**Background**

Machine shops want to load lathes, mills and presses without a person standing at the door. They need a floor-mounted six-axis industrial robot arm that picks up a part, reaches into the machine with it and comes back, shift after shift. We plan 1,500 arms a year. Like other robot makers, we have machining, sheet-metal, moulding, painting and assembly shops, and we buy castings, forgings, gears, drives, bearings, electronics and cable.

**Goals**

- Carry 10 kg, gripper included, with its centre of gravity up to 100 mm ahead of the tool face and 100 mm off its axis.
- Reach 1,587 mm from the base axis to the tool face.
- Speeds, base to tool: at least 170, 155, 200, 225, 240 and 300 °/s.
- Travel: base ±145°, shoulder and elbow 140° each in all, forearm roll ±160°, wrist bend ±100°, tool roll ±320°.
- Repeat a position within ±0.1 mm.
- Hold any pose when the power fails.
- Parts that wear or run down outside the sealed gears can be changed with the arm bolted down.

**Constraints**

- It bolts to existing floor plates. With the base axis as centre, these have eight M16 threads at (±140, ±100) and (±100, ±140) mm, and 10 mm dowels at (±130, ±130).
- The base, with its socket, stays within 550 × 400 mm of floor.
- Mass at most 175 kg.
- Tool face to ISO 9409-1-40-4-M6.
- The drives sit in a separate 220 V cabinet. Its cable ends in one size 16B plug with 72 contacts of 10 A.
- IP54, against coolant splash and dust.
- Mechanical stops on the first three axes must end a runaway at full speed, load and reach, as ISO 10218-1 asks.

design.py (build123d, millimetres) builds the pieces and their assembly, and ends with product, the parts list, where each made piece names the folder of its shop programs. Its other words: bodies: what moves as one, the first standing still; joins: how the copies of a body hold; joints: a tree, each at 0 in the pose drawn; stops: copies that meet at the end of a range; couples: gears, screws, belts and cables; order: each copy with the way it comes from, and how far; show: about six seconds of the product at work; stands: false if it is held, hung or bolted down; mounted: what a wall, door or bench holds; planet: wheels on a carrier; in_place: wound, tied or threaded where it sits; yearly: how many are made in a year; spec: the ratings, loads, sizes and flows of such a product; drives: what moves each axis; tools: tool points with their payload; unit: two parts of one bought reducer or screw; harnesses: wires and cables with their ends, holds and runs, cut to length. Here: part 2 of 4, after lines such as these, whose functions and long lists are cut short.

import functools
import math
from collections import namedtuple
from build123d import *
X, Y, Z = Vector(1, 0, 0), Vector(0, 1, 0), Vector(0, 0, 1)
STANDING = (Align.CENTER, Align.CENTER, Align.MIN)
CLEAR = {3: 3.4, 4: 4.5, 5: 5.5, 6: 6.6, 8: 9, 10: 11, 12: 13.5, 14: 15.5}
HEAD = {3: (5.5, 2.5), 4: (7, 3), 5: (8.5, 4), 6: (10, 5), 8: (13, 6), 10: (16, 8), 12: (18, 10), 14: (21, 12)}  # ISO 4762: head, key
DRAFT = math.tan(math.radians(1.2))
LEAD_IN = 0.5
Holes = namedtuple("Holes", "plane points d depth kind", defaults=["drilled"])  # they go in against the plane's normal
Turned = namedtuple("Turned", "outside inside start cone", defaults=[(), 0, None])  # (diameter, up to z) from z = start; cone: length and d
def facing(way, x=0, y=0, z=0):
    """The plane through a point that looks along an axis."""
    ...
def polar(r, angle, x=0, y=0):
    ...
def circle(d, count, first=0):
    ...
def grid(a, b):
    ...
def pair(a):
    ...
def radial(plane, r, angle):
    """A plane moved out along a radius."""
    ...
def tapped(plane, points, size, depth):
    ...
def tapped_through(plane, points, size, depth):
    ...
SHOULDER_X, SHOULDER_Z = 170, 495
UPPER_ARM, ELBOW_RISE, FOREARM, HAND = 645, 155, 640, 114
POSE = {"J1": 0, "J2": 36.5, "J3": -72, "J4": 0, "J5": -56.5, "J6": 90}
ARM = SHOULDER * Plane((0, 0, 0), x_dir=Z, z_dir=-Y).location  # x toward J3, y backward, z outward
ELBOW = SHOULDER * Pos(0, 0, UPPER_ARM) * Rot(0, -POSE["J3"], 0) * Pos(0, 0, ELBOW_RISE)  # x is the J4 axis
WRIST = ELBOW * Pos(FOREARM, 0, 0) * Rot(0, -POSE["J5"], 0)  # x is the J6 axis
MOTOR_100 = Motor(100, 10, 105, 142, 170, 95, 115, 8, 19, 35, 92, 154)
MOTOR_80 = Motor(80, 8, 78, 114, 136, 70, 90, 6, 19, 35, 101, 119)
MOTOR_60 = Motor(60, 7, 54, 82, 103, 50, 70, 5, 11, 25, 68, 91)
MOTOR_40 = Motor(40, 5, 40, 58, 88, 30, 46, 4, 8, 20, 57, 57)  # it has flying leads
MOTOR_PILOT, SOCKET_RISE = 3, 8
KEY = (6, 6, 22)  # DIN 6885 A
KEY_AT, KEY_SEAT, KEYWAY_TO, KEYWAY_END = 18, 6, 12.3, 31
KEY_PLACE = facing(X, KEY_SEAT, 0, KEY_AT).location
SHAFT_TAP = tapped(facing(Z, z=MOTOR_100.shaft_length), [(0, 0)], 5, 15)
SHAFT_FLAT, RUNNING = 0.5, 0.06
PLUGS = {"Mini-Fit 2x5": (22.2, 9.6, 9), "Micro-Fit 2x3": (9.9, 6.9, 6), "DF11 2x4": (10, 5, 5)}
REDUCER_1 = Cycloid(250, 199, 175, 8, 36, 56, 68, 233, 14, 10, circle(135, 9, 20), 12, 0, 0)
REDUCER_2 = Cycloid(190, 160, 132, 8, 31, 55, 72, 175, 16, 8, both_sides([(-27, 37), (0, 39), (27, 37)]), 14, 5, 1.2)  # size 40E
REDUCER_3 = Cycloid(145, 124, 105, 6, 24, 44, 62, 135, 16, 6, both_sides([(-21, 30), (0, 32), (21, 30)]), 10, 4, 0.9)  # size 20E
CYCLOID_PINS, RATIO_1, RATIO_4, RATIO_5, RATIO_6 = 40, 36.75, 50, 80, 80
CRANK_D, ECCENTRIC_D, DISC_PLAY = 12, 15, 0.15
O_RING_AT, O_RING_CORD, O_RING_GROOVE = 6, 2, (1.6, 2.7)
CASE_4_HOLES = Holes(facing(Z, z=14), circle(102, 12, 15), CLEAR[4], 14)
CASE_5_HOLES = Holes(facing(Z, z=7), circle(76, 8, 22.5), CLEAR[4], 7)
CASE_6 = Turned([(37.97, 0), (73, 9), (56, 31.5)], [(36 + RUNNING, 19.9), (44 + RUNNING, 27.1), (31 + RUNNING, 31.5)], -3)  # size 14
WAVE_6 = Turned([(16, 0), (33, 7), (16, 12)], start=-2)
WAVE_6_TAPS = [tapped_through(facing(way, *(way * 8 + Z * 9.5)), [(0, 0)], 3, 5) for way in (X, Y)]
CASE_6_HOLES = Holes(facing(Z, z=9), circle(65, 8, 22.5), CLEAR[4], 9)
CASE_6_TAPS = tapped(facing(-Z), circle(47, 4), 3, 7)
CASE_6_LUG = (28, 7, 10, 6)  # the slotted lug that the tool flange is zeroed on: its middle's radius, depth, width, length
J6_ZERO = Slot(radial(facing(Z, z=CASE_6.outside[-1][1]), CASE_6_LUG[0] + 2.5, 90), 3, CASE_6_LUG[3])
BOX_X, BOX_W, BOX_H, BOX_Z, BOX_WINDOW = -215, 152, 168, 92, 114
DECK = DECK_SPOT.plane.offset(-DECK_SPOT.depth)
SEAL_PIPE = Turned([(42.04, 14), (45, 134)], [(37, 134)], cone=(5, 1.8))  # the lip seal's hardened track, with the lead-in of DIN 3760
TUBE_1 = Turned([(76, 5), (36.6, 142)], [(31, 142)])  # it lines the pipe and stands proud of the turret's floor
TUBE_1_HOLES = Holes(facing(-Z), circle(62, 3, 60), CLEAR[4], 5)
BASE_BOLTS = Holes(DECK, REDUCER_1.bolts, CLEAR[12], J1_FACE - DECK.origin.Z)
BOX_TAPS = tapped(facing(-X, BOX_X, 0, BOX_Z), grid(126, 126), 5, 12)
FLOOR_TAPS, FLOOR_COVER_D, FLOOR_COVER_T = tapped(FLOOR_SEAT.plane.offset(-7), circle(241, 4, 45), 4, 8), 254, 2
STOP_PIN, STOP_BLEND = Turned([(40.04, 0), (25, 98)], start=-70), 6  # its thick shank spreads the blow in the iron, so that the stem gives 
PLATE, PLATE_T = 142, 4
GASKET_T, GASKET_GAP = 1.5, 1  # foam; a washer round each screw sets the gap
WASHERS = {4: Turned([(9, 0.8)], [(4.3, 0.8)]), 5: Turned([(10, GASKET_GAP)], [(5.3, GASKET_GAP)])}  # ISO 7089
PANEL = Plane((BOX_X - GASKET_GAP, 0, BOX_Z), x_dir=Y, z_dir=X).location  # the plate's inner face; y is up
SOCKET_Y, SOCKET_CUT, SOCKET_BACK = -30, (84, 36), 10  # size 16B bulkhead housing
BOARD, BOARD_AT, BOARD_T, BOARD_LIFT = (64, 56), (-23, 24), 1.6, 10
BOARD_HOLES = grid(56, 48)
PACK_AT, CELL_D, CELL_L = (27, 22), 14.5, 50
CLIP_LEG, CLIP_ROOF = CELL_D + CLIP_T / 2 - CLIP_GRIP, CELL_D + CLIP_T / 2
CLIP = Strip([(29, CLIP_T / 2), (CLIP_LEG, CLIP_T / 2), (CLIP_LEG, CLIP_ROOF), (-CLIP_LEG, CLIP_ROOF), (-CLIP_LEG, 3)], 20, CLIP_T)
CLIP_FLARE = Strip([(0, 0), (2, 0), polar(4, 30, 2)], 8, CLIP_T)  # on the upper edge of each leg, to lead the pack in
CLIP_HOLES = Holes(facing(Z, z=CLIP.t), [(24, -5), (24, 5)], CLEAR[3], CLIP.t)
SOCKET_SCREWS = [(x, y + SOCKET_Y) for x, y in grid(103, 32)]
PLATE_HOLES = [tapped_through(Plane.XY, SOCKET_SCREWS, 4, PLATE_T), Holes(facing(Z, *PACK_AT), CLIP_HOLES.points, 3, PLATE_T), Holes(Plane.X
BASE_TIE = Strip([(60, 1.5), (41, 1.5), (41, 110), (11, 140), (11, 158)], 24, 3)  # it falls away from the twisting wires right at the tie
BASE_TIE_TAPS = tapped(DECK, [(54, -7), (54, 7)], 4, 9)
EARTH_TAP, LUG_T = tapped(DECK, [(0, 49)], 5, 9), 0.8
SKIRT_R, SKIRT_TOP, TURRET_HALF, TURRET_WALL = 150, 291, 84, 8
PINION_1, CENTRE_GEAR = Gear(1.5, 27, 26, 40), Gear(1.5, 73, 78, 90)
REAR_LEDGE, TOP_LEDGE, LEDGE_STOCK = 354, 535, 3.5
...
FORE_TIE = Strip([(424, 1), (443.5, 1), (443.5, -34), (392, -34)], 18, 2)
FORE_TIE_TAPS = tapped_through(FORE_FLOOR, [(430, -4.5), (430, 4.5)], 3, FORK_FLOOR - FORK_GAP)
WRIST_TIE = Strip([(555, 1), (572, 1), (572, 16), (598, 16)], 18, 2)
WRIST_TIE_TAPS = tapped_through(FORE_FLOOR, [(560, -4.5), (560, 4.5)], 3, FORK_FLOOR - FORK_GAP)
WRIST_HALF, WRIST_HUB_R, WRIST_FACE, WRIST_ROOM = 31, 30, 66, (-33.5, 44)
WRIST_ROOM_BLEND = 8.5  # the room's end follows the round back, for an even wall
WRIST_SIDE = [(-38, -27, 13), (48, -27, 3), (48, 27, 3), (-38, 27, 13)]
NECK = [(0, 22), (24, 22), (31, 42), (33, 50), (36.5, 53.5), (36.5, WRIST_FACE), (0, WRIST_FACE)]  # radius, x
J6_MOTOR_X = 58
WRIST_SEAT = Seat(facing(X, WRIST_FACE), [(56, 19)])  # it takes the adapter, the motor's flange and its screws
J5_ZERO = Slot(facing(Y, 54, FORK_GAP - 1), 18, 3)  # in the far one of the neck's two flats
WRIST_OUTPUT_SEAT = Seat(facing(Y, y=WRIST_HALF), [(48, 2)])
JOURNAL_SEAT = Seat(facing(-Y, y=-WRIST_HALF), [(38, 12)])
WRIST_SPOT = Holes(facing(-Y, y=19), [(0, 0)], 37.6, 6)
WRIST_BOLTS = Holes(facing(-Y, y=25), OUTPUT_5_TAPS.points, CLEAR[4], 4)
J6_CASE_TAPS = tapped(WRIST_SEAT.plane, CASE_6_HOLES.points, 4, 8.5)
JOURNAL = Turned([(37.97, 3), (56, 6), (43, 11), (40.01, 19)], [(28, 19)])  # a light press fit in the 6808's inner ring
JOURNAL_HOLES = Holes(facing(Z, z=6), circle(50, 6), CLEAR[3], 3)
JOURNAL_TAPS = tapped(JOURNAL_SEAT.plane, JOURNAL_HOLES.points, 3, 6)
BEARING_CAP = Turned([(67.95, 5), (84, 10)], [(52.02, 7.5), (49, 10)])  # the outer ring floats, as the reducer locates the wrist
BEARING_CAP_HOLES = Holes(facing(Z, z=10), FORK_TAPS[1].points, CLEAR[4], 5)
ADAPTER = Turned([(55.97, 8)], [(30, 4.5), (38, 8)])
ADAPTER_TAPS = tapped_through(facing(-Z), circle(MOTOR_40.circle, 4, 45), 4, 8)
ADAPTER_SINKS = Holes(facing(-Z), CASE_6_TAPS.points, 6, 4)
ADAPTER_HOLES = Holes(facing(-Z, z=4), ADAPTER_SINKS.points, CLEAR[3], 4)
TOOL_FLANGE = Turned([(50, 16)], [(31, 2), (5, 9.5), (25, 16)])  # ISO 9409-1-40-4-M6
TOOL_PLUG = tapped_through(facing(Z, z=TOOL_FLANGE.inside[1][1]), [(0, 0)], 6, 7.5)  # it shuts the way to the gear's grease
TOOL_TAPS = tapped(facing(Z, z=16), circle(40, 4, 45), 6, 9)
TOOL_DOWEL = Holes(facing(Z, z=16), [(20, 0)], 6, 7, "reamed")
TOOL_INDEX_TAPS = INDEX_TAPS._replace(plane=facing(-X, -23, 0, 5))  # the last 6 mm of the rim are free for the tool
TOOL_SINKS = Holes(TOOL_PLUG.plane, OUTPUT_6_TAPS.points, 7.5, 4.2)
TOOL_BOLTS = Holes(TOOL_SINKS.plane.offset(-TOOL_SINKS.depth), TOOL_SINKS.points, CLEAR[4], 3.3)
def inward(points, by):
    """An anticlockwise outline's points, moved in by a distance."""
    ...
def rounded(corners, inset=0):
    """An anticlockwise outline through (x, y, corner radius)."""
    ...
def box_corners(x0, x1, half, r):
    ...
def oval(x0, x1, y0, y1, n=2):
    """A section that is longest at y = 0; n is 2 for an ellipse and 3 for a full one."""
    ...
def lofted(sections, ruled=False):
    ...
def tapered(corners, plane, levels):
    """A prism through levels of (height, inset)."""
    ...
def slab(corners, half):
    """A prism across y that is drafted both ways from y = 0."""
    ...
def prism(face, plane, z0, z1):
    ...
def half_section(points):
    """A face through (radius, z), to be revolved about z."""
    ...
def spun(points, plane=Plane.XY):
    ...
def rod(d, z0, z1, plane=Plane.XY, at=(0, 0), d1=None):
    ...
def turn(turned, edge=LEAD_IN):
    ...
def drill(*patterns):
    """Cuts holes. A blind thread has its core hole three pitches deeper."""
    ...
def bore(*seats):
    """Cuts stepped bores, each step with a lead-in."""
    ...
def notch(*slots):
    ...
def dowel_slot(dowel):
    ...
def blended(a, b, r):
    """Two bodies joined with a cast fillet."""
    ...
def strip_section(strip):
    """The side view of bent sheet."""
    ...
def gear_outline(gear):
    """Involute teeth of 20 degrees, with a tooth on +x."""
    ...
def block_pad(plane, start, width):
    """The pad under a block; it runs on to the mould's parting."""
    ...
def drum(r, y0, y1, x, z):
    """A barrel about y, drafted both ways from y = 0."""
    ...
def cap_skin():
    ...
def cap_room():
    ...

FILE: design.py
def make_shoulder_cap():
    with BuildPart() as part:
        add(cap_skin())
        add(cap_room(), mode=Mode.SUBTRACT)
        drill(CAP_HOLES)
    return part.part


def arm_outline(inset=0):
    back_2, front_2, back_3, front_3 = ARM_TANGENTS
    r2, r3 = HUB_2 - inset, HUB_3 - inset
    with BuildSketch() as outline:
        with BuildLine():
            ThreePointArc(polar(r2, back_2), (-r2, 0), polar(r2, front_2))
            Spline(polar(r2, front_2), *((u, v + inset) for u, v in ARM_FRONT), polar(r3, front_3, UPPER_ARM), tangents=(polar(1, front_2 + 90), polar(1, front_3 + 90)))
            ThreePointArc(polar(r3, front_3, UPPER_ARM), (UPPER_ARM + r3, 0), polar(r3, back_3, UPPER_ARM))
            Spline(polar(r3, back_3, UPPER_ARM), *((u, v - inset) for u, v in ARM_BACK[::-1]), polar(r2, back_2), tangents=(polar(1, back_3 + 90), polar(1, back_2 + 90)))
        make_face()
    return outline.face()


def teardrop(recess, grow=0):
    hub, r0, tip, r1 = recess
    line = Vector(tip) - Vector(hub)
    way, spread = math.degrees(math.atan2(line.Y, line.X)), math.degrees(math.acos((r0 - r1) / line.length))
    with BuildSketch() as outline:
        with BuildLine():
            large = ThreePointArc(*(polar(r0 + grow, way + a, *hub) for a in (spread, 180, -spread)))
            small = ThreePointArc(*(polar(r1 + grow, way + a, *tip) for a in (-spread, 0, spread)))
            Line(large @ 1, small @ 0)
            Line(small @ 1, large @ 0)
        make_face()
    return outline.face()


def arm_groove(grow=0):
    """The spindle that scoops the long groove out of the arm's face."""
    start, end, width, depth = GROOVE
    line, r = Vector(end) - Vector(start), (width ** 2 / 4 + depth ** 2) / (2 * depth)
    with BuildPart() as spindle:
        with BuildSketch():
            with BuildLine():
                crown = ThreePointArc((-10, r - depth - 1 + grow), (line.length / 2, r + grow), (line.length + 10, r - depth - 1 + grow))
                Polyline(crown @ 0, (-10, 0), (line.length + 10, 0), crown @ 1)
            make_face()
        revolve(axis=Axis.X)
    return ARM_FACE.location * Plane((*start, r - depth), x_dir=line, z_dir=Z).location * spindle.part


@functools.cache
def arm_skin():
    with BuildPart() as skin:
        edge = [(-ARM_CHAMFER - 2, 1.4), (-ARM_CHAMFER + 1, 2.6), (-1, ARM_CHAMFER), (0, ARM_CHAMFER + 3)]
        add(lofted([Plane.XY.offset(ARM_INNER) * arm_outline(), *(ARM_FACE.offset(h) * arm_outline(inset) for h, inset in edge)], True))
        add(arm_groove(), mode=Mode.SUBTRACT)
        add([rod(BUTTON_D + 2, -1, 1.5, ARM_FACE, at, BUTTON_D - 2) for at in ARM_BUTTONS])
        place, rise, width, height = HUB_PAD
        add(tapered(box_corners(-10, rise, width / 2, 3), place, [(0, 0), (height - 2, 0.6), (height, 2.5)]))
    return skin.part


@functools.cache
def arm_room(past=3):
    """The cable passage and the two recesses that open it."""
    with BuildPart() as room:
        add(lofted([Plane.XY.offset(ARM_INNER + ARM_WALL) * arm_outline(ARM_WALL + 4), Plane.XY.offset(ARM_INNER + ARM_WALL + 4) * arm_outline(ARM_WALL),
                    ARM_FACE.offset(-ARM_CHAMFER - 4) * arm_outline(ARM_WALL + 1.4), ARM_FACE.offset(-ARM_WALL) * arm_outline(ARM_CHAMFER + 5)], True))
        add(arm_groove(ARM_WALL - 1), mode=Mode.SUBTRACT)
        for recess in (RECESS_2, RECESS_3):
            add(lofted([ARM_FACE.offset(h) * teardrop(recess, grow) for h, grow in ((-ARM_WALL - 3, -0.3), (-2, 0), (1, 3), (past, 2.9 - past * DRAFT))], True))
        for u, floor, hub in ((0, FLOOR_2, HUB_2), (UPPER_ARM, FLOOR_3, HUB_3)):
            add(spun([(0, ARM_INNER), (hub + 6, ARM_INNER), (hub + 3, ARM_INNER + 16), (hub - 11, floor - 13), (hub - 25, floor), (0, floor)], facing(Z, u)), mode=Mode.SUBTRACT)
        across, high = PIN_BOSS
        for u, v in ARM_PIN_BORES.points:
            to_wall = radial(facing(Z, u, -v, ARM_INNER), 0, math.copysign(90, -v))
            add(tapered(box_corners(-across / 2, 60, across / 2, across / 2 - 1), to_wall, [(0, -1.5), (high - 3, 0), (high, 3)]), mode=Mode.SUBTRACT)
    return room.part


def make_upper_arm():
    with BuildPart() as part:
        add(arm_skin())
        add(arm_room(), mode=Mode.SUBTRACT)
        bore(ARM_SEAT_2, ARM_SEAT_3)
        notch(*ARM_ZEROS)
        add([dowel_slot(ARM_DOWEL_2), dowel_slot(ARM_DOWEL_3)], mode=Mode.SUBTRACT)
        drill(ARM_BOLTS_2, ARM_BOLTS_3, ARM_PIN_BORES, CLAMP_HOLES, BUTTON_HOLES, ARM_EARTH, ARM_VENT, *ARM_DRAINS)
    return part.part


def elbow_section(row, inset=0):
    x, z, lean, high, wide, n = row
    return Plane((x, 0, z), x_dir=Z.rotate(Axis.Y, lean), z_dir=(-X).rotate(Axis.Y, lean)) * oval(inset - high, high - inset, inset - wide, wide - inset, n)


def elbow_belly(wall=0):
    """The waist between the drum and the barrel."""
    return lofted([Plane.XY.offset(z) * oval(x0 + wall, x1 - wall, y0 + wall, y1 - wall, 2.5) for z, x0, x1, y0, y1 in BELLY_ROWS])


@functools.cache
def elbow_skin():
    with BuildPart() as skin:
        barrel = lofted([elbow_section(row) for row in ELBOW_ROWS])
        boss = lofted([Plane((x, y, z), x_dir=X, z_dir=-Y) * oval(-long, long, -high, high) for x, y, z, long, high in GLAND_BOSS])
        foot = blended(elbow_belly(), drum(ELBOW_DRUM_R, ELBOW_FROM, ELBOW_TO, 0, -ELBOW_RISE), 14)
        add(blended(blended(foot, barrel, 10), boss, 8))
        for x, top, half in RIBS:
            add(slab([(x - RIB_W / 2 - 1, top - 35, 2), (x + RIB_W / 2 + 1, top - 35, 2), (x + RIB_W / 2, top, 2), (x - RIB_W / 2, top, 2)], half))
        add(block_pad(ZERO_PAD, -13, ZERO_BLOCK[1]))
        add(rod(28, ELBOW_BOSS.plane.origin.Y, 0, ELBOW_BOSS.plane, d1=22))
        for angle, corners in ELBOW_LUGS:
            add(tapered(corners, radial(J3_SEAT.plane, 0, angle), [(ELBOW_FROM, ELBOW_FROM * DRAFT), (-8, 0)]))
    return skin.part


@functools.cache
def elbow_room():
    with BuildPart() as room:
        add(lofted([elbow_section(row, wall) for row, wall in zip(ELBOW_ROWS, [ELBOW_WALL] * 4 + [HATCH_RIM])]))
        add(elbow_belly(ELBOW_WALL + 1))
        split(bisect_by=Plane.YZ.offset(BULKHEAD), keep=Keep.BOTTOM)
        r, end = ELBOW_DRUM_R - ELBOW_WALL, ELBOW_TO - J3_MOTOR_Y
        add(spun([(0, 0), (r - 4, 0), (r, 4), (r, end - 22), (SIDE_PORT / 2, end - 13), (SIDE_PORT / 2, end), (0, end)], J3_MOTOR_SEAT.plane))
        add(rod(CABLE_PORT + 50, -45, -14, ELBOW_GLAND, d1=CABLE_PORT + 16))
        add(rod(CABLE_PORT, -20, 0, ELBOW_GLAND))
        add([rod(17, -30, 0, J4_PLATE_TAPS.plane, at, 14) for at in J4_PLATE_TAPS.points], mode=Mode.SUBTRACT)
    return room.part


def make_elbow_housing():
    with BuildPart() as part:
        add(elbow_skin())
        add(elbow_room(), mode=Mode.SUBTRACT)
        notch(J4_ZERO)
        drill(J3_FILL_WAY)
        bore(J3_SEAT, J3_MOTOR_SEAT, J4_SEAT)
        drill(J3_CASE_TAPS, J3_MOTOR_TAPS, J3_FILL, SIDE_TAPS, ELBOW_GLAND_TAPS, J4_CASE_TAPS, J4_PLATE_TAPS, HATCH_TAPS, ZERO_TAPS, ELBOW_BOSS, *RIB_TAPS)
    return part.part


def forearm_tube():
    return lofted([Plane((x, 0, 0), x_dir=Z, z_dir=X) * oval(-high, high, -wide, wide, n) for x, high, wide, n in FORE_ROWS])


def root_pockets():
    """The scallops in which the forearm's screws lie."""
    slot = rounded(box_corners(-POCKET_D / 2, 20, POCKET_D / 2, POCKET_D / 2 - 0.5))
    return [prism(slot, Plane((ROOT + ROOT_T, y, z), x_dir=(0, y, z), z_dir=X), 0, 70) for y, z in RING_TAPS.points]


def fork_gap(stock=0):
    return prism(rounded(box_corners(CROTCH, FOREARM + 90, FORK_GAP, CROTCH_R), stock), Plane.XY, -75, 75)


@functools.cache
def forearm_skin():
    with BuildPart() as skin:
        add(forearm_tube())
        add(spun([(0, ROOT), (ROOT_R, ROOT), (ROOT_R, ROOT + 11), (ROOT_R - 2, ROOT + 17), (42, ROOT + 44), (0, ROOT + 44)], facing(X)))
        start, end, r = BEAD
        for side in (1, -1):
            add(lofted([Plane((x, side * (wide - r + 2.5), 0), x_dir=Y * side, z_dir=X) * oval(-r, r, -r, r) for x, _, wide, _ in FORE_ROWS if start <= x <= end]))
        add(prism(rounded(OVAL), Plane.XZ, -FORK_HALF, FORK_HALF))
    return skin.part


def side_pocket():
    """The outline of the belt room and the cable room, round the bosses of the cover screws."""
    with BuildSketch() as pocket:
        add(rounded(SIDE_POCKET))
        with Locations(*FORE_SCREWS):
            Circle(5.5, mode=Mode.SUBTRACT)
    return pocket.face()


@functools.cache
def forearm_room(floor=FORK_FLOOR, out=FORK_HALF):
    with BuildPart() as room:
        add(spun(NECK_ROOM, facing(X)))
        add(prism(rounded(MOTOR_ROOM), Plane.XZ, -FORK_GAP, FORK_GAP))
        for way, (x0, x1, half) in ((Y, MOTOR_WINDOW), (-Y, CABLE_WINDOW)):
            add(prism(side_pocket(), facing(way), floor, out))
            add(prism(rounded(box_corners(x0, x1, half, 8)), facing(way), 20, floor + 1))
    return room.part


def make_forearm():
    with BuildPart() as part:
        add(forearm_skin())
        add([fork_gap(), *root_pockets()], mode=Mode.SUBTRACT)
        add(forearm_room(), mode=Mode.SUBTRACT)
        bore(ROOT_SEAT, *FORK_SEATS)
        drill(J5_LAND, FORK_ZERO)
        add(dowel_slot(ROOT_DOWEL_HOLE), mode=Mode.SUBTRACT)
        drill(ROOT_BOLTS, J5_PLATE_TAPS, FORE_TIE_TAPS, WRIST_TIE_TAPS, *FORK_TAPS, *FORE_COVER_TAPS)
    return part.part


@functools.cache
def wrist_skin():
    with BuildPart() as skin:
        add(tapered(WRIST_SIDE, Plane.XZ, [(-27, 4), (-23, 0.5), (0, 0), (23, 0.5), (27, 4)]))
        add(drum(WRIST_HUB_R, -WRIST_HALF, WRIST_HALF, 0, 0))
        add(spun(NECK, facing(X)))
    return skin.part

def wrist_room():
    back, side = WRIST_ROOM
    with BuildPart() as room:
        add(prism(rounded(box_corners(-side / 2, side / 2, side / 2, 9)), facing(X), back, WRIST_FACE - 5))
        fillet(room.faces().sort_by(Axis.X)[0].edges(), WRIST_ROOM_BLEND)
    return room.part


def make_wrist_body():
    with BuildPart() as part:
        add(wrist_skin())
        Box(200, 2 * J5_ZERO.plane.origin.Y, 200, mode=Mode.INTERSECT)
        notch(J5_ZERO)
        add(wrist_room(), mode=Mode.SUBTRACT)
        bore(WRIST_SEAT, WRIST_OUTPUT_SEAT, JOURNAL_SEAT)
        drill(WRIST_SPOT)
        drill(WRIST_BOLTS, J6_CASE_TAPS, JOURNAL_TAPS)
    return part.part


# ---------------------------------------------------------------- moulded covers
def screw_wells(points, top):
    return [spun([(0, -DOME_FOOT), (2.25, -DOME_FOOT), (2.25, SCREW_LAND), (4, SCREW_LAND), (4 + top * DRAFT, top), (0, top)], facing(Z, *at)) for at in points]


def screw_bosses(points, top):
    return [rod(12.6, -1, top, at=at, d1=12.6 + 2 * top * DRAFT) for at in points]


@functools.cache
def forearm_cover_bodies():
    """The outside and the room of a forearm cover."""
    outside = lofted([rounded(OVAL), Pos(0, 0, FORE_COVER_RIM) * rounded(OVAL, 0.4), Pos(0, 0, FORE_COVER_H) * rounded(OVAL_TOP)], True)
    room = lofted([rounded(OVAL, SHELL), Pos(0, 0, FORE_COVER_RIM - 1.3) * rounded(OVAL, SHELL + 0.3), Pos(0, 0, FORE_COVER_H - SHELL) * rounded(OVAL_TOP, 1)], True)
    return outside.cut(*screw_wells(FORE_SCREWS, FORE_COVER_H)), room.cut(*screw_bosses(FORE_SCREWS, FORE_COVER_H))


def make_forearm_cover():
    outside, room = forearm_cover_bodies()
    with BuildPart() as part:
        add(outside)
        add(room, mode=Mode.SUBTRACT)
    return part.part


def hatch_outline(rear=0, top=0, side=0):
    high, wide, n = ELBOW_ROWS[-1][3:]
    return oval(rear - high, high - top, side - wide, wide - side, n)


@functools.cache
def elbow_cover_bodies():
    """The outside and the room of the elbow's dome."""
    outside = lofted([Pos(0, 0, h) * hatch_outline(*insets) for h, *insets in DOME_ROWS])
    walls = [polar(SHELL, lean) for lean in (0, 20, 38, 58, 80)]
    room = lofted([Pos(0, 0, h - down) * hatch_outline(*(i + across for i in insets)) for (h, *insets), (across, down) in zip(DOME_ROWS, walls)])
    feet = [rod(DOME_FOOT_D - 0.2, -DOME_FOOT, 0, at=at, d1=DOME_FOOT_D) for at in HATCH_TAPS.points]
    gate = Solid.make_box(*DOME_GATE, Plane((-ELBOW_ROWS[-1][3] - 0.2, -DOME_GATE[1] / 2, 0)))
    return outside.fuse(*feet, gate).cut(*screw_wells(HATCH_TAPS.points, 50)), room.cut(*screw_bosses(HATCH_TAPS.points, 50))


def make_elbow_cover():
    outside, room = elbow_cover_bodies()
    with BuildPart() as part:
        add(outside)
        add(room, mode=Mode.SUBTRACT)
    return part.part


# ---------------------------------------------------------------- turned pieces
def pinion_blank(gear, hub, hub_end):
    pitch = gear.module * gear.teeth
    return Turned([(hub, hub_end), (math.floor(pitch - 2.5 * gear.module - 0.4), gear.start), (pitch + 2 * gear.module, gear.end)],
                  [(MOTOR_100.shaft, KEYWAY_END), (25, MOTOR_100.shaft_length), (CLEAR[5], gear.end)], MOTOR_PILOT + 0.5)


PINION_BLANKS = {PINION_1: pinion_blank(PINION_1, 45, 13), PINION_2: pinion_blank(PINION_2, PINION_HUB, 42), PINION_3: pinion_blank(PINION_3, PINION_HUB, 42)}


def pinion(gear):
    with BuildPart() as part:
        turn(PINION_BLANKS[gear])
        with BuildSketch(Plane.XY.offset(gear.start)):
            Circle(gear.module * gear.teeth)
            add(gear_outline(gear._replace(start=0)), mode=Mode.SUBTRACT)
        extrude(amount=gear.end - gear.start, mode=Mode.SUBTRACT)
        Box(KEYWAY_TO, KEY[0], KEYWAY_END, align=(Align.MIN, Align.CENTER, Align.MIN), mode=Mode.SUBTRACT)
    return part.part


def make_j1_pinion():
    return pinion(PINION_1)


def make_j2_pinion():
    return pinion(PINION_2)


def make_j3_pinion():
    return pinion(PINION_3)


def pulley_radius(pulley):
    return round(pulley.teeth * BELT_PITCH / (2 * math.pi) - PITCH_LINE, 2)


def pulley_blank(pulley):
    """The hub is the belt's rim; the two pulleys of a belt have it on opposite sides."""
    return Turned([(pulley.hub, PULLEY_HUB), (2 * pulley_radius(pulley), PULLEY_L)], [(pulley.bore, PULLEY_L)])


def pulley_grooves(pulley):
    return Holes(facing(Z, z=PULLEY_L), circle(2 * (pulley_radius(pulley) - GROOVE_DEPTH) + GROOVE_D, pulley.teeth), GROOVE_D, PULLEY_L - PULLEY_HUB - 0.5)


def pulley_taps(pulley):
    return [tapped_through(facing(way, *(way * pulley.hub / 2 + Z * PULLEY_HUB / 2)), [(0, 0)], 4, (pulley.hub - pulley.bore) / 2 + 1) for way in (X, Y)]


def groove_flanks():
    """The steps from the ends of a groove's root arc out past the rim, along each flank."""
    return [polar(0.8 * GROOVE_D, side * GROOVE_FLANK) for side in (-1, 1)]


def toothed_pulley(pulley):
    grooves = pulley_grooves(pulley)
    with BuildSketch() as groove:
        with BuildLine():
            root = ThreePointArc(*(polar(GROOVE_D / 2, a) for a in (-90 - GROOVE_FLANK, 180, 90 + GROOVE_FLANK)))
            Polyline(root @ 0, *(root @ k + Vector(out) for k, out in enumerate(groove_flanks())), root @ 1)
        make_face()
    with BuildPart() as part:
        turn(pulley_blank(pulley))
        with BuildSketch(grooves.plane):
            with PolarLocations(grooves.points[0][0], pulley.teeth):
                add(groove.sketch)
        extrude(amount=-grooves.depth, mode=Mode.SUBTRACT)
        drill(*pulley_taps(pulley))
    return part.part


def make_pulley_48():
    return toothed_pulley(PULLEY_48)


def make_pulley_34():
    return toothed_pulley(PULLEY_34)


def make_pulley_30():
    return toothed_pulley(PULLEY_30)


def make_j1_tube():
    with BuildPart() as part:
        turn(TUBE_1)
        drill(TUBE_1_HOLES)
    return part.part


def make_j4_tube():
    with BuildPart() as part:
        turn(TUBE_4)
        drill(TUBE_4_HOLES)
    return part.part


def make_stop_pin():
    with BuildPart() as part:
        turn(STOP_PIN)
        fillet(part.edges().filter_by(GeomType.CIRCLE).filter_by_position(Axis.Z, -0.1, 0.1).sort_by(SortBy.RADIUS)[0], STOP_BLEND)
    return part.part


def make_arm_stop_pin():
    with BuildPart() as part:
        turn(ARM_PIN)
    return part.part


def make_seal_pipe():
    with BuildPart() as part:
        turn(SEAL_PIPE)
    return part.part


def make_gland_flange():
    with BuildPart() as part:
        turn(GLAND_FLANGE)
        drill(GLAND_HOLES)
    return part.part


def make_j4_ring():
    with BuildPart() as part:
        turn(RING)
        with Locations(INDEX_FLAT):
            Box(40, 20, 5, align=STANDING, mode=Mode.SUBTRACT)
        drill(RING_SINKS, RING_BOLTS, RING_TAPS, RING_DOWEL_HOLE, RING_TUBE_TAPS, INDEX_TAPS)
    return part.part


def make_wrist_journal():
    with BuildPart() as part:
        turn(JOURNAL)
        drill(JOURNAL_HOLES)
    return part.part


def make_bearing_cap():
    with BuildPart() as part:
        turn(BEARING_CAP)
        drill(BEARING_CAP_HOLES)
    return part.part


def make_motor_adapter():
    with BuildPart() as part:
        turn(ADAPTER)
        drill(ADAPTER_TAPS, ADAPTER_SINKS, ADAPTER_HOLES)
    return part.part


def make_tool_flange():
    with BuildPart() as part:
        turn(TOOL_FLANGE)
        with Locations(TOOL_INDEX_TAPS.plane):
            Box(40, INDEX_BLOCK[1] + 1, 5, align=STANDING, mode=Mode.SUBTRACT)
        drill(TOOL_TAPS, TOOL_DOWEL, TOOL_PLUG, TOOL_SINKS, TOOL_BOLTS, TOOL_INDEX_TAPS)
    return part.part


# ---------------------------------------------------------------- milled blocks
def drilled_block(size, holes, *slots, bevel=None):
    with BuildPart() as part:
        Box(*size, align=STANDING)
        chamfer(part.edges().group_by(Axis.Z)[-1], 1)
        if bevel:
            for side in (1, -1):
                split(bisect_by=Plane((side * size[0] / 2, 0, size[2] - bevel[0]), z_dir=(X * side).rotate(Axis.Y, -side * bevel[1])), keep=Keep.BOTTOM)
        notch(*slots)
        drill(holes)
    return part.part


def make_stop_block():
    return drilled_block(STOP_BLOCK, STOP_HOLES, bevel=BLOCK_BEVEL)


def make_zero_block():
    return drilled_block(ZERO_BLOCK, ZERO_HOLES, J3_ZERO, bevel=BLOCK_BEVEL)


def make_index_block():
    return drilled_block(INDEX_BLOCK, INDEX_HOLES, INDEX_ZERO)


# ---------------------------------------------------------------- sheet pieces
def clearance_for(taps, t):
    """The holes in a sheet that is screwed down on these threads."""
    return Holes(facing(Z, z=t), taps.points, CLEAR[taps.d], t)


def bent(strip, holes):
    with BuildPart() as part:
        extrude(strip_section(strip), strip.width / 2, both=True)
        drill(holes)
    return part.part


def make_sleeve_clamp():
    return bent(CLAMP, CLAMP_NUTS)


def make_wrist_tie_bracket():
    return bent(WRIST_TIE, clearance_for(WRIST_TIE_TAPS, WRIST_TIE.t))


def make_base_tie_bracket():
    return bent(BASE_TIE, clearance_for(BASE_TIE_TAPS, BASE_TIE.t))


def make_turret_tie_bracket():
    return bent(TURRET_TIE, clearance_for(TURRET_TIE_TAPS, TURRET_TIE.t))


def make_forearm_tie_bracket():
    return bent(FORE_TIE, clearance_for(FORE_TIE_TAPS, FORE_TIE.t))


def make_elbow_tie_bracket():
    return bent(ELBOW_TIE, clearance_for(ELBOW_TIE_TAPS, ELBOW_TIE.t))


def make_battery_clip():
    with BuildPart() as part:
        add(bent(CLIP, CLIP_HOLES))
        for side in (1, -1):
            edge = Plane((side * CLIP_LEG, CLIP.width / 2, CELL_D / 2), x_dir=Y, z_dir=X * side)
            extrude(edge * strip_section(CLIP_FLARE), CLIP_FLARE.width / 2, both=True)
    return part.part


def bolt_row(unit):
    """The middle of a row of three carrier screws, and the screws about it."""
    row = unit.bolts[:3]
    middle = (row[0][1] + row[1][1]) / 2
    return middle, [(x, y - middle) for x, y in row]


def washer_plate(size, unit):
    with BuildPart() as part:
        with BuildSketch():
            RectangleRounded(*size)
            with Locations(*bolt_row(unit)[1]):
                Circle(CLEAR[unit.bolt] / 2, mode=Mode.SUBTRACT)
        extrude(amount=WASHER_PLATE_T)
    return part.part


def make_j2_washer_plate():
    return washer_plate(WASHER_PLATE_2, REDUCER_2)


def make_j3_washer_plate():
    return washer_plate(WASHER_PLATE_3, REDUCER_3)


def cover_back():
    """The middle plane of the turret cover's rear panel: x runs up it, z points out."""
    low, high = (Vector(x, 0, z) for x, z in TURRET_COVER.path[1:3])
    return Plane(low, x_dir=high - low, z_dir=(high - low).cross(Y))


def cover_cheek():
    """A cheek's corners, as (up the rear panel, in from it)."""
    free = [cover_back().to_local_coords(Vector(x, 0, z)) for x, z in CHEEK_EDGE]
    return [(CHEEK_BEND[0], 1.5 * COVER_T), *((p.X, -p.Z) for p in free), (CHEEK_BEND[1], 1.5 * COVER_T)]


def make_turret_cover():
    back, t = cover_back(), COVER_T
    with BuildPart() as part:
        with BuildSketch(Plane(back.from_local_coords((CHEEK_BEND[0], COVER_HALF, -1.5 * t)), x_dir=Y, z_dir=back.x_dir)):
            Circle(2 * t)
            Circle(t, mode=Mode.SUBTRACT)
            Rectangle(2 * t, 2 * t, align=Align.MIN, mode=Mode.INTERSECT)
        extrude(amount=CHEEK_BEND[1] - CHEEK_BEND[0])
        extrude(back * Face(Wire.make_polygon([(a, COVER_HALF + t, -b) for a, b in cover_cheek()])), t, Y)
        mirror(about=Plane.XZ)
        extrude(strip_section(TURRET_COVER), COVER_HALF, both=True)
        drill(*COVER_HOLES)
    return part.part


def motor_plate_outline(corners, slots, cams=()):
    with BuildSketch() as outline:
        add(rounded(corners))
        Circle(MOTOR_60.pilot / 2 + 0.15, mode=Mode.SUBTRACT)
        with Locations(*slots):
            SlotCenterToCenter(SLOT_TRAVEL, 5, mode=Mode.SUBTRACT)
        for x, y in cams:
            with Locations((x, y - math.copysign(CAM_THROW / 2, y))):
                SlotCenterToCenter(CAM_THROW, CAM_D + 0.3, rotation=90, mode=Mode.SUBTRACT)
    return outline.face()


def motor_plate(outline, *taps):
    with BuildPart() as part:
        extrude(outline, MOTOR_PLATE_T, Z)
        drill(MOTOR_PLATE_TAPS, *taps)
    return part.part


def make_j4_motor_plate():
    return motor_plate(motor_plate_outline(J4_PLATE, J4_SLOTS, J4_CAMS), ELBOW_TIE_TAPS)


def make_j5_motor_plate():
    return motor_plate(motor_plate_outline(J5_PLATE, J5_SLOTS))


def connector_outline():
    with BuildSketch() as outline:
        RectangleRounded(PLATE, PLATE, 6)
        with Locations((0, SOCKET_Y)):
            RectangleRounded(*SOCKET_CUT, 3, mode=Mode.SUBTRACT)
        with Locations(*BOX_TAPS.points):
            Circle(CLEAR[5] / 2, mode=Mode.SUBTRACT)
    return outline.face()


def make_connector_plate():
    with BuildPart() as part:
        extrude(connector_outline(), PLATE_T, -Z)
        drill(*PLATE_HOLES)
    return part.part


def make_plate_gasket():
    with BuildPart() as part:
        with BuildSketch():
            RectangleRounded(PLATE, PLATE, 6)
            RectangleRounded(BOX_WINDOW, BOX_WINDOW, 8, mode=Mode.SUBTRACT)
            with Locations(*BOX_TAPS.points):
                Circle(WASHERS[5].outside[0][0] / 2, mode=Mode.SUBTRACT)
        extrude(amount=GASKET_T)
    return part.part


def make_elbow_gasket():
    with BuildPart() as part:
        with BuildSketch():
            add(hatch_outline())
            add(hatch_outline(HATCH_RIM, HATCH_RIM, HATCH_RIM), mode=Mode.SUBTRACT)
            with Locations(*HATCH_TAPS.points):
                Circle(DOME_FOOT_D / 2, mode=Mode.SUBTRACT)
        extrude(amount=DOME_GASKET_T)
    return part.part


def round_cover(d, t, taps):
    with BuildPart() as part:
        Cylinder(d / 2, t, align=STANDING)
        drill(clearance_for(taps, t))
    return part.part


def make_elbow_side_cap():
    return round_cover(SIDE_CAP_D, SIDE_CAP_T, SIDE_TAPS)


def make_floor_cover():
    return round_cover(FLOOR_COVER_D, FLOOR_COVER_T, FLOOR_TAPS)


def make_encoder_board():
    with BuildPart() as part:
        with BuildSketch():
            Rectangle(*BOARD)
            with Locations(*BOARD_HOLES):
                Circle(1.6, mode=Mode.SUBTRACT)
        extrude(amount=BOARD_T)
    return part.part


# ---------------------------------------------------------------- bought: servo motors
def motor_sockets(m):
    """The plane at the mouth of the power socket and of the encoder socket, each with its plug; or where flying leads come out."""
    if m is MOTOR_40:
        return [(facing(X, m.frame / 2, 0, -m.power_at), "lead")]
    mouth = m.frame / 2 + SOCKET_RISE
    return [(facing(X, mouth, 0, -m.power_at), "Mini-Fit 2x5" if m.frame > 60 else "Micro-Fit 2x3"), (facing(X, mouth, 0, -m.signal_at), "DF11 2x4")]


def motor_holes(m):
    return Holes(facing(-Z, z=-m.flange), circle(m.circle, 4, 45), CLEAR[m.screw], m.flange)


def motor_section(m, start, end, across):
    """A length of the case, eight-sided or turned down, with the socket that lies on it."""
    with BuildPart() as part:
        with BuildSketch(Plane.XY.offset(-end)):
            Rectangle(m.frame, m.frame)
            flats = m.circle - HEAD[m.screw][0] - 2
            Rectangle(flats, flats, rotation=45, mode=Mode.INTERSECT)
            Circle(across / 2, mode=Mode.INTERSECT)
        extrude(amount=end - start)
        add([rod(m.frame / 2 + 1, 3 - end, -start), rod(m.shaft + RUNNING, 5 - m.length, 0)], mode=Mode.SUBTRACT)
        for mouth, plug in motor_sockets(m):
            if plug in PLUGS and start < -mouth.origin.Z < end:
                wide, high, deep = PLUGS[plug]
                with BuildSketch(mouth):
                    Rectangle(wide + 3, high + 3)
                extrude(amount=m.frame / 4 + 2 - mouth.origin.X)
                with BuildSketch(mouth):
                    Rectangle(wide + 0.3, high + 0.3)
                extrude(amount=-deep, mode=Mode.SUBTRACT)
    return part.part


def motor_stator(m):
    with BuildPart() as part:
        with BuildSketch():
            Rectangle(m.frame, m.frame)
            Circle((m.circle + HEAD[m.screw][0]) / 2, mode=Mode.INTERSECT)
        extrude(amount=-m.flange)
        Cylinder(m.pilot / 2 - 0.015, MOTOR_PILOT, align=STANDING)
        Hole((m.shaft + RUNNING) / 2)
        add(motor_section(m, m.flange, m.stator, 2 * m.frame))
        drill(motor_holes(m))
    return part.part


def motor_brake(m):
    return motor_section(m, m.stator, m.brake, 2 * m.frame)


def motor_encoder(m):
    return motor_section(m, m.brake, m.length, 0.85 * m.frame)


def shaft_flat(d, start, end):
    return Solid.make_box(5, d, end - start, Plane((d / 2 - SHAFT_FLAT, -d / 2, start)))


def motor_rotor(m):
    """Shaft, magnet drum, brake disc and encoder disc."""
    drum_d = m.frame / 2
    with BuildPart() as part:
        turn(Turned([(drum_d, -m.brake - 9), (m.shaft, -m.stator - 9), (drum_d, -m.stator - 4), (m.shaft, 3.2 - m.stator), (drum_d, -m.flange - 0.2), (m.shaft, m.shaft_length)], start=-m.brake - 11))
        if m.shaft == MOTOR_100.shaft:
            add(KEY_PLACE * parallel_key(), mode=Mode.SUBTRACT)
            drill(SHAFT_TAP)
        else:
            add(shaft_flat(m.shaft, 5, m.shaft_length), mode=Mode.SUBTRACT)
    return part.part


def parallel_key():
    with BuildPart() as part:
        with BuildSketch():
            SlotOverall(KEY[2], KEY[0], rotation=90)
        extrude(amount=KEY[1])
    return part.part


# ---------------------------------------------------------------- bought: reducers
def turned_unit(turned, *holes, edge=LEAD_IN):
    with BuildPart() as part:
        turn(turned, edge)
        if holes:
            drill(*holes)
    return part.part


def clamp_bush():
    with BuildPart() as part:
        with BuildSketch():
            RectangleRounded(*CLAMP_BUSH[:2], 2 * CLAMP.t)
            Circle(BUNDLE_D / 2, mode=Mode.SUBTRACT)
        extrude(amount=CLAMP_BUSH[2])
    return part.part


def case_holes(r):
    return Holes(facing(-Z, z=r.flange_from), circle(r.circle, r.count), CLEAR[r.screw], r.flange_to - r.flange_from)


def carrier_taps(r):
    return tapped(facing(-Z), r.bolts, r.bolt, r.bolt + 10)


def disc_room(r):
    """Where the two cycloid discs begin, and the thickness of each."""
    return r.flange_from + 1, (r.flange_to - r.flange_from) / 2 - 1


def pillars(r, grow=0):
    """The two posts that join the carrier's halves through windows in the discs."""
    return [Pos(0, side * 0.3 * r.carrier) * rounded(box_corners(-r.carrier / 6, r.carrier / 6, r.carrier / 12, 6), -grow) for side in (1, -1)]


def cycloid_case(r, first_pin=0):
    """The pin ring with the outer races of the main bearings."""
    groove, pilot = r.flange_to + O_RING_AT, r.pilot - 0.03
    depth, width = O_RING_GROOVE
    outside = [(pilot, r.flange_from), (r.flange, r.flange_to), (pilot, groove - width / 2), (r.pilot - 2 * depth, groove + width / 2), (pilot, r.length - 1)]
    inside = [(r.carrier + RUNNING, 17.9), (r.carrier + 12 + RUNNING, r.length - 13.9), (r.carrier + RUNNING, r.length - 1)]
    start, thick = disc_room(r)
    with BuildPart() as part:
        turn(Turned(outside, inside, r.case_from), 0.3)
        drill(case_holes(r))
        if r.pin:
            with BuildSketch(Plane.XY.offset(start + 0.1)):
                with PolarLocations(r.carrier / 2 + 6, CYCLOID_PINS, first_pin):
                    Circle(r.pin / 2)
            extrude(amount=2 * thick - 0.2)
    return part.part


def crank_places(pinion_gear, crank_gear):
    return [Pos(*p) * Rot(0, 0, 180 / crank_gear.teeth) for p in pair(crank_gear.module * (pinion_gear.teeth + crank_gear.teeth))]


def disc_places(r):
    start, thick = disc_room(r)
    return [Rot(0, 0, 180 * k) * Pos(r.throw, 0, start + k * thick) for k in (0, 1)]


def cycloid_disc(r, pinion_gear, crank_gear):
    """It has one lobe fewer than the ring has pins."""
    lobes, ring = [], r.carrier / 2 + 6
    for k in range(8 * (CYCLOID_PINS - 1)):
        angle = 45 * k / (CYCLOID_PINS - 1)
        out, swing = Vector(polar(ring, angle)), Vector(polar(r.throw, CYCLOID_PINS * angle))
        lobes.append(out - swing - (out - swing * CYCLOID_PINS).normalized() * (r.pin / 2 + DISC_PLAY))
    arcs = [Edge.make_three_point_arc(*(lobes[k + i - 8] for i in through)) for k in range(0, len(lobes), 8) for through in ((-1, 0, 1), (1, 4, 7))]
    with BuildPart() as part:
        with BuildSketch(Plane.XY.offset(0.3)):
            add(Face(Wire(arcs)))
            Circle(PINION_HUB / 2 + 2, mode=Mode.SUBTRACT)
            add(pillars(r, r.throw + 0.5), mode=Mode.SUBTRACT)
            with Locations(*crank_places(pinion_gear, crank_gear)):
                Circle((ECCENTRIC_D + RUNNING) / 2, mode=Mode.SUBTRACT)
        extrude(amount=disc_room(r)[1] - 0.6)
    return part.part


def cycloid_carrier(r, pinion_gear=None, crank_gear=None, dowel=None):
    """The output carrier with the inner races of the main bearings."""
    start, thick = disc_room(r)
    inside = [(PINION_HUB + 2, r.length)] if crank_gear else [(48, 43.9), (78 + RUNNING, 52.1), (72 + RUNNING, r.length)]
    with BuildPart() as part:
        turn(Turned([(r.carrier - 0.03, 18), (r.carrier + 12, r.length - 14), (r.carrier, r.length)], inside))
        drill(carrier_taps(r))
        if crank_gear:
            drill(dowel._replace(plane=Plane.XY.offset(DOWEL[1] - DOWEL_OUT), depth=DOWEL[1] - DOWEL_OUT))
            with BuildSketch(Plane.XY.offset(start)):
                Circle(r.pilot / 2)
                add(pillars(r), mode=Mode.SUBTRACT)
            extrude(amount=2 * thick, mode=Mode.SUBTRACT)
            with Locations(*crank_places(pinion_gear, crank_gear)):
                Cylinder(crank_gear.module * (crank_gear.teeth / 2 + 2), crank_gear.end + 1, align=STANDING, mode=Mode.SUBTRACT)
                Cylinder((CRANK_D + RUNNING) / 2, r.length - 5, align=STANDING, mode=Mode.SUBTRACT)
    return part.part


def cycloid_crank(r, gear):
    start, thick = disc_room(r)
    with BuildPart() as part:
        extrude(gear_outline(gear), gear.end - gear.start, Z)
        add(rod(CRANK_D, gear.end, r.length - 6))
        for k in (0, 1):
            add(rod(ECCENTRIC_D, start + k * thick + 0.7, start + (k + 1) * thick - 0.7, at=polar(r.throw, 180 * k - 180 / gear.teeth)))
    return part.part


def centre_gear():
    with BuildPart() as part:
        extrude(gear_outline(CENTRE_GEAR), CENTRE_GEAR.end - CENTRE_GEAR.start, Z)
        turn(Turned([(78, 52), (72, CENTRE_GEAR.start), (59, 93), (55.01, 102)], start=44))  # k5 for the 6811's inner ring, which turns under the load
        Hole(24)
    return part.part


def wave_generator(turned, shaft, start, end):
    with BuildPart() as part:
        turn(turned)
        add(shaft_flat(shaft, start, end), mode=Mode.SUBTRACT)
    return part.part


def j6_case():
    with BuildPart() as part:
        add(turned_unit(CASE_6, CASE_6_HOLES, CASE_6_TAPS))
        r, deep, wide, long = CASE_6_LUG
        with Locations((0, r, J6_ZERO.plane.origin.Z - long / 2)):
            Box(wide, deep, long)
        notch(J6_ZERO)
    return part.part


def j6_wave_generator():
    with BuildPart() as part:
        turn(WAVE_6)
        add(rod(MOTOR_40.shaft, -5, 20), mode=Mode.SUBTRACT)
        drill(*WAVE_6_TAPS)
    return part.part


# ---------------------------------------------------------------- bought: the rest
def timing_belt(driver, driven, centres):
    """The back of a belt, without its teeth."""
    with BuildPart() as part:
        with BuildSketch():
            wrap = ((centres, 0), pulley_radius(driven), (0, 0), pulley_radius(driver))
            add(teardrop(wrap, BELT_BACK))
            add(teardrop(wrap), mode=Mode.SUBTRACT)
        extrude(amount=BELT_W)
    return part.part


def bearing_rings(d, outside, width):
    middle = d + (outside - d) / 3
    race = [(middle, 0.3 * width), (middle + 3, 0.7 * width), (middle, width)]
    groove = [(across + RUNNING, z + play) for (across, z), play in zip(race, (-RUNNING / 2, RUNNING / 2, 0))]
    return turned_unit(Turned(race, [(d, width)]), edge=0.3), turned_unit(Turned([(outside, width)], groove), edge=0.3)


def lip_seal(shaft, outside, width=7):
    r, rim = shaft / 2, outside / 2 + 0.1  # the rubber rim is oversize, as DIN 3760 has it
    with BuildPart() as part:
        revolve(half_section([(r + 1, 0), (rim, 0), (rim, width), (rim - 1.5, width), (rim - 1.5, 1.5), (r + 2.5, 1.5), (r + 1.8, width - 1), (r + 0.6, width - 1), (r - 0.2, width - 2.5)]), Axis.Z)
    return part.part


def o_ring(bore):
    with BuildPart() as part:
        Torus((bore + O_RING_CORD) / 2, O_RING_CORD / 2)
    return part.part


def cable_gland():
    with BuildPart() as part:
        with BuildSketch(Plane.XY, Plane.XY.offset(9)):
            RegularPolygon(24, 6, major_radius=False)
            Circle(26.5, mode=Mode.INTERSECT)
        extrude(amount=7)
        turn(Turned([(40, 16), (46, 27)], start=-10), 0)
        fillet(part.edges().sort_by(Axis.Z)[-1], 6)
        Hole(SLEEVE_D / 2)
    return part.part


def cheek_slope():
    """The casting's sloping edge under a cheek of the turret cover, at the middle of its wall."""
    top, foot = (Vector(x, 0, z + LEDGE_STOCK) for x, z, _ in CHEEK[5:7])
    return Plane((top + foot) / 2, x_dir=top - foot, z_dir=(top - foot).cross(Y)).offset((TURRET_WALL / 2 - TURRET_HALF) * DRAFT)

def cheek_seal():
    """Its ends are cut to the cover's panels."""
    with BuildPart() as part:
        with Locations(cheek_slope()):
            Box(*CHEEK_SEAL, align=STANDING)
        for limit in (facing(Z, z=TOP_LEDGE), cover_back().offset(-COVER_T / 2), facing(-Z, z=REAR_LEDGE + COVER_T)):
            split(bisect_by=limit, keep=Keep.BOTTOM)
    return part.part


def seam_bead():
    foot, shoulder, roof = TURRET_COVER.path[1:4]
    side = [foot, (foot[0] + roof[1] - foot[1], roof[1]), roof, shoulder]
    outer, inner = ([*points[1:], points[0]] for points in (inward(side, COVER_T / 2), inward(side, SEAM_BEAD[0])))
    with BuildPart() as part:
        extrude(Plane.XZ * Face(Wire.make_polygon(outer + inner[::-1])), SEAM_BEAD[1] / 2, both=True)
        split(bisect_by=cheek_slope().offset(CHEEK_SEAL[2]))
    return part.part


def bulkhead_socket():
    """A size 16B housing with two levers and a 72-pole insert; z = 0 is the plate's outer face."""
    with BuildPart() as part:
        with BuildSketch():
            RectangleRounded(113, 43, 4)
            with Locations(*grid(103, 32)):
                Circle(CLEAR[4] / 2, mode=Mode.SUBTRACT)
        extrude(amount=4)
        with BuildSketch():
            RectangleRounded(93, 43, 4)
        extrude(amount=28)
        with BuildSketch(Plane.XY.offset(28)):
            RectangleRounded(86, 36, 2)
            RectangleRounded(72, 28, 2, mode=Mode.SUBTRACT)
            with GridLocations(5.6, 4.3, 12, 6):
                Rectangle(2, 2)
        extrude(amount=-10, mode=Mode.SUBTRACT)
        with BuildSketch():
            RectangleRounded(SOCKET_CUT[0] - 2, SOCKET_CUT[1] - 2, 3)
        extrude(amount=-PLATE_T - SOCKET_BACK)
        for side in (1, -1):
            with BuildSketch(Plane.XZ.offset(21.5), Plane.XZ.offset(-24)):
                SlotCenterPoint((side * 44, 24), (side * 28, 14), 13)
            extrude(amount=2.5)
            with Locations((side * 61, 0, 34.5)):
                Cylinder(4, 46, rotation=(90, 0, 0))
    return part.part


def battery_pack():
    with BuildPart() as part:
        with BuildSketch(Plane.XZ):
            with Locations((0, CELL_D / 2)):
                SlotOverall(2 * CELL_D, CELL_D)
        extrude(amount=CELL_L / 2, both=True)
        fillet(part.edges().filter_by(Axis.Y, reverse=True), 0.5)
    return part.part


def eccentric_bush():
    with BuildPart() as part:
        with BuildSketch():
            with Locations((0, CAM_THROW)):
                RegularPolygon(CAM_HEX / 2, 6, major_radius=False)
        extrude(amount=CAM_HEAD)
        add(Pos(0, CAM_THROW) * turned_unit(Turned([(CAM_D, 1)], start=0.5 - MOTOR_PLATE_T)))
        Hole(4.2 / 2)
    return part.part


def dowel_pin(d, length):
    return turned_unit(Turned([(d, length)]), edge=d / 10)


def lock_nut():
    """ISO 10511 M3."""
    with BuildPart() as part:
        with BuildSketch():
            RegularPolygon(5.5 / 2, 6, major_radius=False)
        extrude(amount=2.4)
        Cylinder(5.2 / 2, 4, align=STANDING)
        Hole(3 / 2)
    return part.part


def cap_screw(size, length):
    head, key = HEAD[size]
    with BuildPart() as part:
        turn(Turned([(size, 0), (head, size)], start=-length), size / 10)
        with BuildSketch(Plane.XY.offset(size)):
            RegularPolygon(key / 2, 6, major_radius=False)
        extrude(amount=-0.55 * size, mode=Mode.SUBTRACT)
    return part.part


def set_screw(size, length):
    with BuildPart() as part:
        turn(Turned([(size, 0)], start=-length), size / 10)
        with BuildSketch():
            RegularPolygon(size / 4, 6, major_radius=False)
        extrude(amount=-size / 2, mode=Mode.SUBTRACT)
    return part.part


def drain_plug():
    """A low-head sealing screw."""
    with BuildPart() as part:
        turn(Turned([(8, 0), (12, 3)], start=-8))
        with BuildSketch(Plane.XY.offset(3)):
            RegularPolygon(2, 6, major_radius=False)
        extrude(amount=-4, mode=Mode.SUBTRACT)
    return part.part


# ---------------------------------------------------------------- places
def way(frame, direction=Z):
    """A direction of a frame, in the product."""
    return list((frame * Pos(direction)).position - frame.position)


def spot(frame, x=0, y=0, z=0):
    return list((frame * Pos(x, y, z)).position)


GROUND, FLIP = Pos(), Rot(180, 0, 0)
J1_UNIT = J1_AXIS.location
J2_CASE, J2_CARRIER = facing(Y, SHOULDER_X, J2_FACE, SHOULDER_Z).location, ARM * facing(-Z, z=-J2_FACE).location
J3_CASE, J3_CARRIER = ELBOW * facing(Y, 0, J3_FACE, -ELBOW_RISE).location, ARM * facing(-Z, UPPER_ARM, 0, -J3_FACE).location
J4_UNIT, J5_UNIT, J6_UNIT = ELBOW * J4_CASE_TAPS.plane.location, ELBOW * FORK_SEATS[0].plane.location, WRIST * WRIST_SEAT.plane.location
MOTORS = {
    "J1": (MOTOR_100, 1, J1_MOTOR.location),
    "J2": (MOTOR_100, 2, facing(-Y, SHOULDER_X, J2_MOTOR_Y, SHOULDER_Z).location * Rot(0, 0, 225)),
    "J3": (MOTOR_80, 1, ELBOW * facing(-Y, 0, J3_MOTOR_Y, -ELBOW_RISE).location * Rot(0, 0, 90)),
    "J4": (MOTOR_60, 1, ELBOW * J4_MOTOR.location),
    "J5": (MOTOR_60, 2, ELBOW * J5_MOTOR.location),
    "J6": (MOTOR_40, 1, WRIST * facing(X, J6_MOTOR_X).location * Rot(0, 0, 180)),
}
M1, M2, M3, M4, M5, M6 = (place for _, _, place in MOTORS.values())
SHAFT_2, SHAFT_3 = ARM * Pos(0, 0, -J2_MOTOR_Y), ARM * Pos(UPPER_ARM, 0, -J3_MOTOR_Y)
PULLEYS = [(PULLEY_34, M4 * Pos(0, 0, 8)), (PULLEY_48, J4_UNIT * Pos(0, 0, -16) * FLIP), (PULLEY_30, M5 * Pos(0, 0, 7)), (PULLEY_30, J5_UNIT * Pos(0, 0, 31) * FLIP)]
RING_PLACE = ELBOW * facing(X, RING_X).location
TUBE_1_PLACE, TUBE_4_PLACE = DECK.offset(5).location * FLIP, RING_PLACE * Pos(0, 0, 19) * FLIP
JOURNAL_PLACE = WRIST * JOURNAL_SEAT.plane.offset(-3).location
BEARING_CAP_PLACE = ELBOW * FORK_SEATS[1].plane.offset(-5).location
J6_TURN = Rot(0, 0, POSE["J6"] - 90)
FLANGE_PLACE = WRIST * facing(X, HAND - 16).location * J6_TURN
GLANDS = [TURRET_GLAND.location, ELBOW * ELBOW_GLAND.location]
ZERO_PLACE = ELBOW * ZERO_PAD.location
INDEXES = [RING_PLACE * INDEX_FLAT.location, FLANGE_PLACE * TOOL_INDEX_TAPS.plane.location]
WAVE_6_PLACE, ELBOW_TIE_PLACE = J6_UNIT * Rot(0, 0, 180), M4 * ELBOW_TIE_TAPS.plane.location
PINION_ENDS = [shaft * Pos(0, 0, gear.end) for shaft, gear in ((M1, PINION_1), (SHAFT_2, PINION_2), (SHAFT_3, PINION_3))]
CLAMP_PLACES = [ARM * ARM_FACE.location * Pos(u, v, -ARM_WALL) * Rot(0, 0, 90) * FLIP for u, v in CLAMPS]
BUSH_PLACES = [place * facing(way, z=(SLEEVE_D - CLAMP_SQUEEZE) / 2).location for place, way in zip(CLAMP_PLACES, (Y, -Y))]
SOCKET_PLACE, PACK_PLACE, BOARD_PLACE = PANEL * Pos(0, SOCKET_Y, -PLATE_T) * FLIP, PANEL * Pos(*PACK_AT), PANEL * Pos(*BOARD_AT, BOARD_LIFT)
FORE_COVERS = [ELBOW * taps.plane.location for taps in FORE_COVER_TAPS]
DOME_PLACE = ELBOW * HATCH.offset(DOME_FOOT).location


def heads(frame, holes, lift=0):
    """Where the heads of screws bear: at the mouths of holes, or lifted by what lies on them."""
    return [frame * holes.plane.location * Pos(*p, lift) for p in holes.points]


def plate_places(bolts, unit):
    return [ARM * bolts.plane.location * Rot(0, 0, angle) * Pos(0, bolt_row(unit)[0]) for angle in (0, 180)]


J4_PLATE_HEADS = heads(ELBOW, J4_PLATE_TAPS, MOTOR_PLATE_T)
CAM_PLACES = [place * Rot(0, 0, angle) for place, angle in zip(J4_PLATE_HEADS[2:], (180, 0))]

# Every set of socket cap screws: thread, length, the body that carries it, and its places.
# They are of grade 12.9. All screws and plugs but the earth screws go in with threadlocker, which also seals the holes that are tapped through.
SCREWS = {
    "J1 carrier": (12, 35, "base", heads(GROUND, BASE_BOLTS)),
    "J1 tube": (4, 12, "base", heads(TUBE_1_PLACE, TUBE_1_HOLES)),
    "base tie": (4, 10, "base", heads(GROUND, BASE_TIE_TAPS, BASE_TIE.t)),
    "earth": (5, 8, "base", heads(GROUND, EARTH_TAP, LUG_T)),
    "floor cover": (4, 8, "base", heads(GROUND, FLOOR_TAPS, FLOOR_COVER_T)),
    "connector plate": (5, 12, "base", heads(GROUND, BOX_TAPS, GASKET_GAP + PLATE_T)),
    "socket": (4, 8, "base", [PANEL * Pos(*p, -PLATE_T - 4) * FLIP for p in SOCKET_SCREWS]),
    "board": (3, 6, "base", [BOARD_PLACE * Pos(*p, BOARD_T) for p in BOARD_HOLES]),
    "J1 case": (10, 35, "turret", heads(J1_UNIT, case_holes(REDUCER_1))),
    "turret tie": (4, 8, "turret", heads(GROUND, TURRET_TIE_TAPS, TURRET_TIE.t)),
    "J1 motor": (8, 20, "turret", heads(M1, motor_holes(MOTOR_100))),
    "J2 case": (8, 35, "turret", heads(J2_CASE, case_holes(REDUCER_2))),
    "J2 motor": (8, 25, "turret", heads(M2, motor_holes(MOTOR_100))),
    "stop block": (8, 30, "turret", heads(STOP_PAD.location, STOP_HOLES)),
    "turret gland": (4, 16, "turret", heads(GLANDS[0], GLAND_HOLES)),
    "turret cover": (4, 8, "turret", [place for taps in COVER_TAPS for place in heads(GROUND, taps, COVER_T)]),
    "shoulder cap": (4, 16, "turret", heads(CAP.location, CAP_HOLES)),
    "J2 carrier": (14, 40, "upper arm", heads(ARM, ARM_BOLTS_2, WASHER_PLATE_T)),
    "J3 carrier": (10, 30, "upper arm", heads(ARM, ARM_BOLTS_3, WASHER_PLATE_T)),
    "sleeve clamps": (5, 25, "upper arm", heads(ARM, CLAMP_HOLES)),
    "arm earth": (5, 6, "upper arm", heads(ARM, ARM_EARTH, LUG_T)),
    "J3 case": (6, 35, "elbow", heads(J3_CASE, case_holes(REDUCER_3))),
    "J3 motor": (6, 20, "elbow", heads(M3, motor_holes(MOTOR_80))),
    "J3 zero": (6, 20, "elbow", heads(ZERO_PLACE, ZERO_HOLES)),
    "side cap": (4, 10, "elbow", heads(ELBOW, SIDE_TAPS, SIDE_CAP_T)),
    "elbow gland": (4, 16, "elbow", heads(GLANDS[1], GLAND_HOLES)),
    "elbow cover": (4, 12, "elbow", heads(ELBOW, HATCH_TAPS, DOME_FOOT + SCREW_LAND)),
    "J4 case": (4, 25, "elbow", heads(J4_UNIT, CASE_4_HOLES)),
    "J4 motor": (5, 12, "elbow", heads(M4, motor_holes(MOTOR_60))),
    "J4 plate": (4, 12, "elbow", [place * Pos(0, 0, WASHERS[4].outside[0][1]) for place in J4_PLATE_HEADS[:2]]),
    "J4 cams": (4, 16, "elbow", [place * Pos(0, 0, CAM_HEAD) for place in CAM_PLACES]),
    "elbow tie": (3, 6, "elbow", heads(M4, ELBOW_TIE_TAPS, ELBOW_TIE.t)),
    "J4 ring": (4, 12, "forearm", heads(RING_PLACE, RING_BOLTS)),
    "J4 tube": (3, 8, "forearm", heads(TUBE_4_PLACE, TUBE_4_HOLES)),
    "J4 index": (3, 12, "forearm", heads(INDEXES[0], INDEX_HOLES)),
    "forearm": (6, 25, "forearm", heads(RING_PLACE, RING_TAPS, ROOT_T)),
    "forearm tie": (3, 8, "forearm", heads(ELBOW, FORE_TIE_TAPS, FORE_TIE.t)),
    "wrist tie": (3, 8, "forearm", heads(ELBOW, WRIST_TIE_TAPS, WRIST_TIE.t)),
    "J5 case": (4, 16, "forearm", heads(J5_UNIT, CASE_5_HOLES)),
    "bearing cap": (4, 12, "forearm", heads(BEARING_CAP_PLACE, BEARING_CAP_HOLES)),
    "J5 motor": (5, 12, "forearm", heads(M5, motor_holes(MOTOR_60))),
    "J5 plate": (4, 12, "forearm", heads(ELBOW, J5_PLATE_TAPS, MOTOR_PLATE_T + WASHERS[4].outside[0][1])),
    "belt cover": (4, 10, "forearm", heads(ELBOW, FORE_COVER_TAPS[0], SCREW_LAND)),
    "cable cover": (4, 10, "forearm", heads(ELBOW, FORE_COVER_TAPS[1], SCREW_LAND)),
    "J5 output": (4, 10, "wrist", heads(WRIST, WRIST_BOLTS)),
    "journal": (3, 8, "wrist", heads(JOURNAL_PLACE, JOURNAL_HOLES)),
    "J6 motor": (4, 12, "wrist", heads(M6, motor_holes(MOTOR_40))),
    "adapter": (3, 10, "wrist", heads(M6, ADAPTER_HOLES)),
    "J6 case": (4, 16, "wrist", heads(J6_UNIT, CASE_6_HOLES)),
    "tool flange": (4, 10, "flange", heads(FLANGE_PLACE, TOOL_BOLTS)),
    "J6 index": (3, 12, "flange", heads(INDEXES[1], INDEX_HOLES)),
}
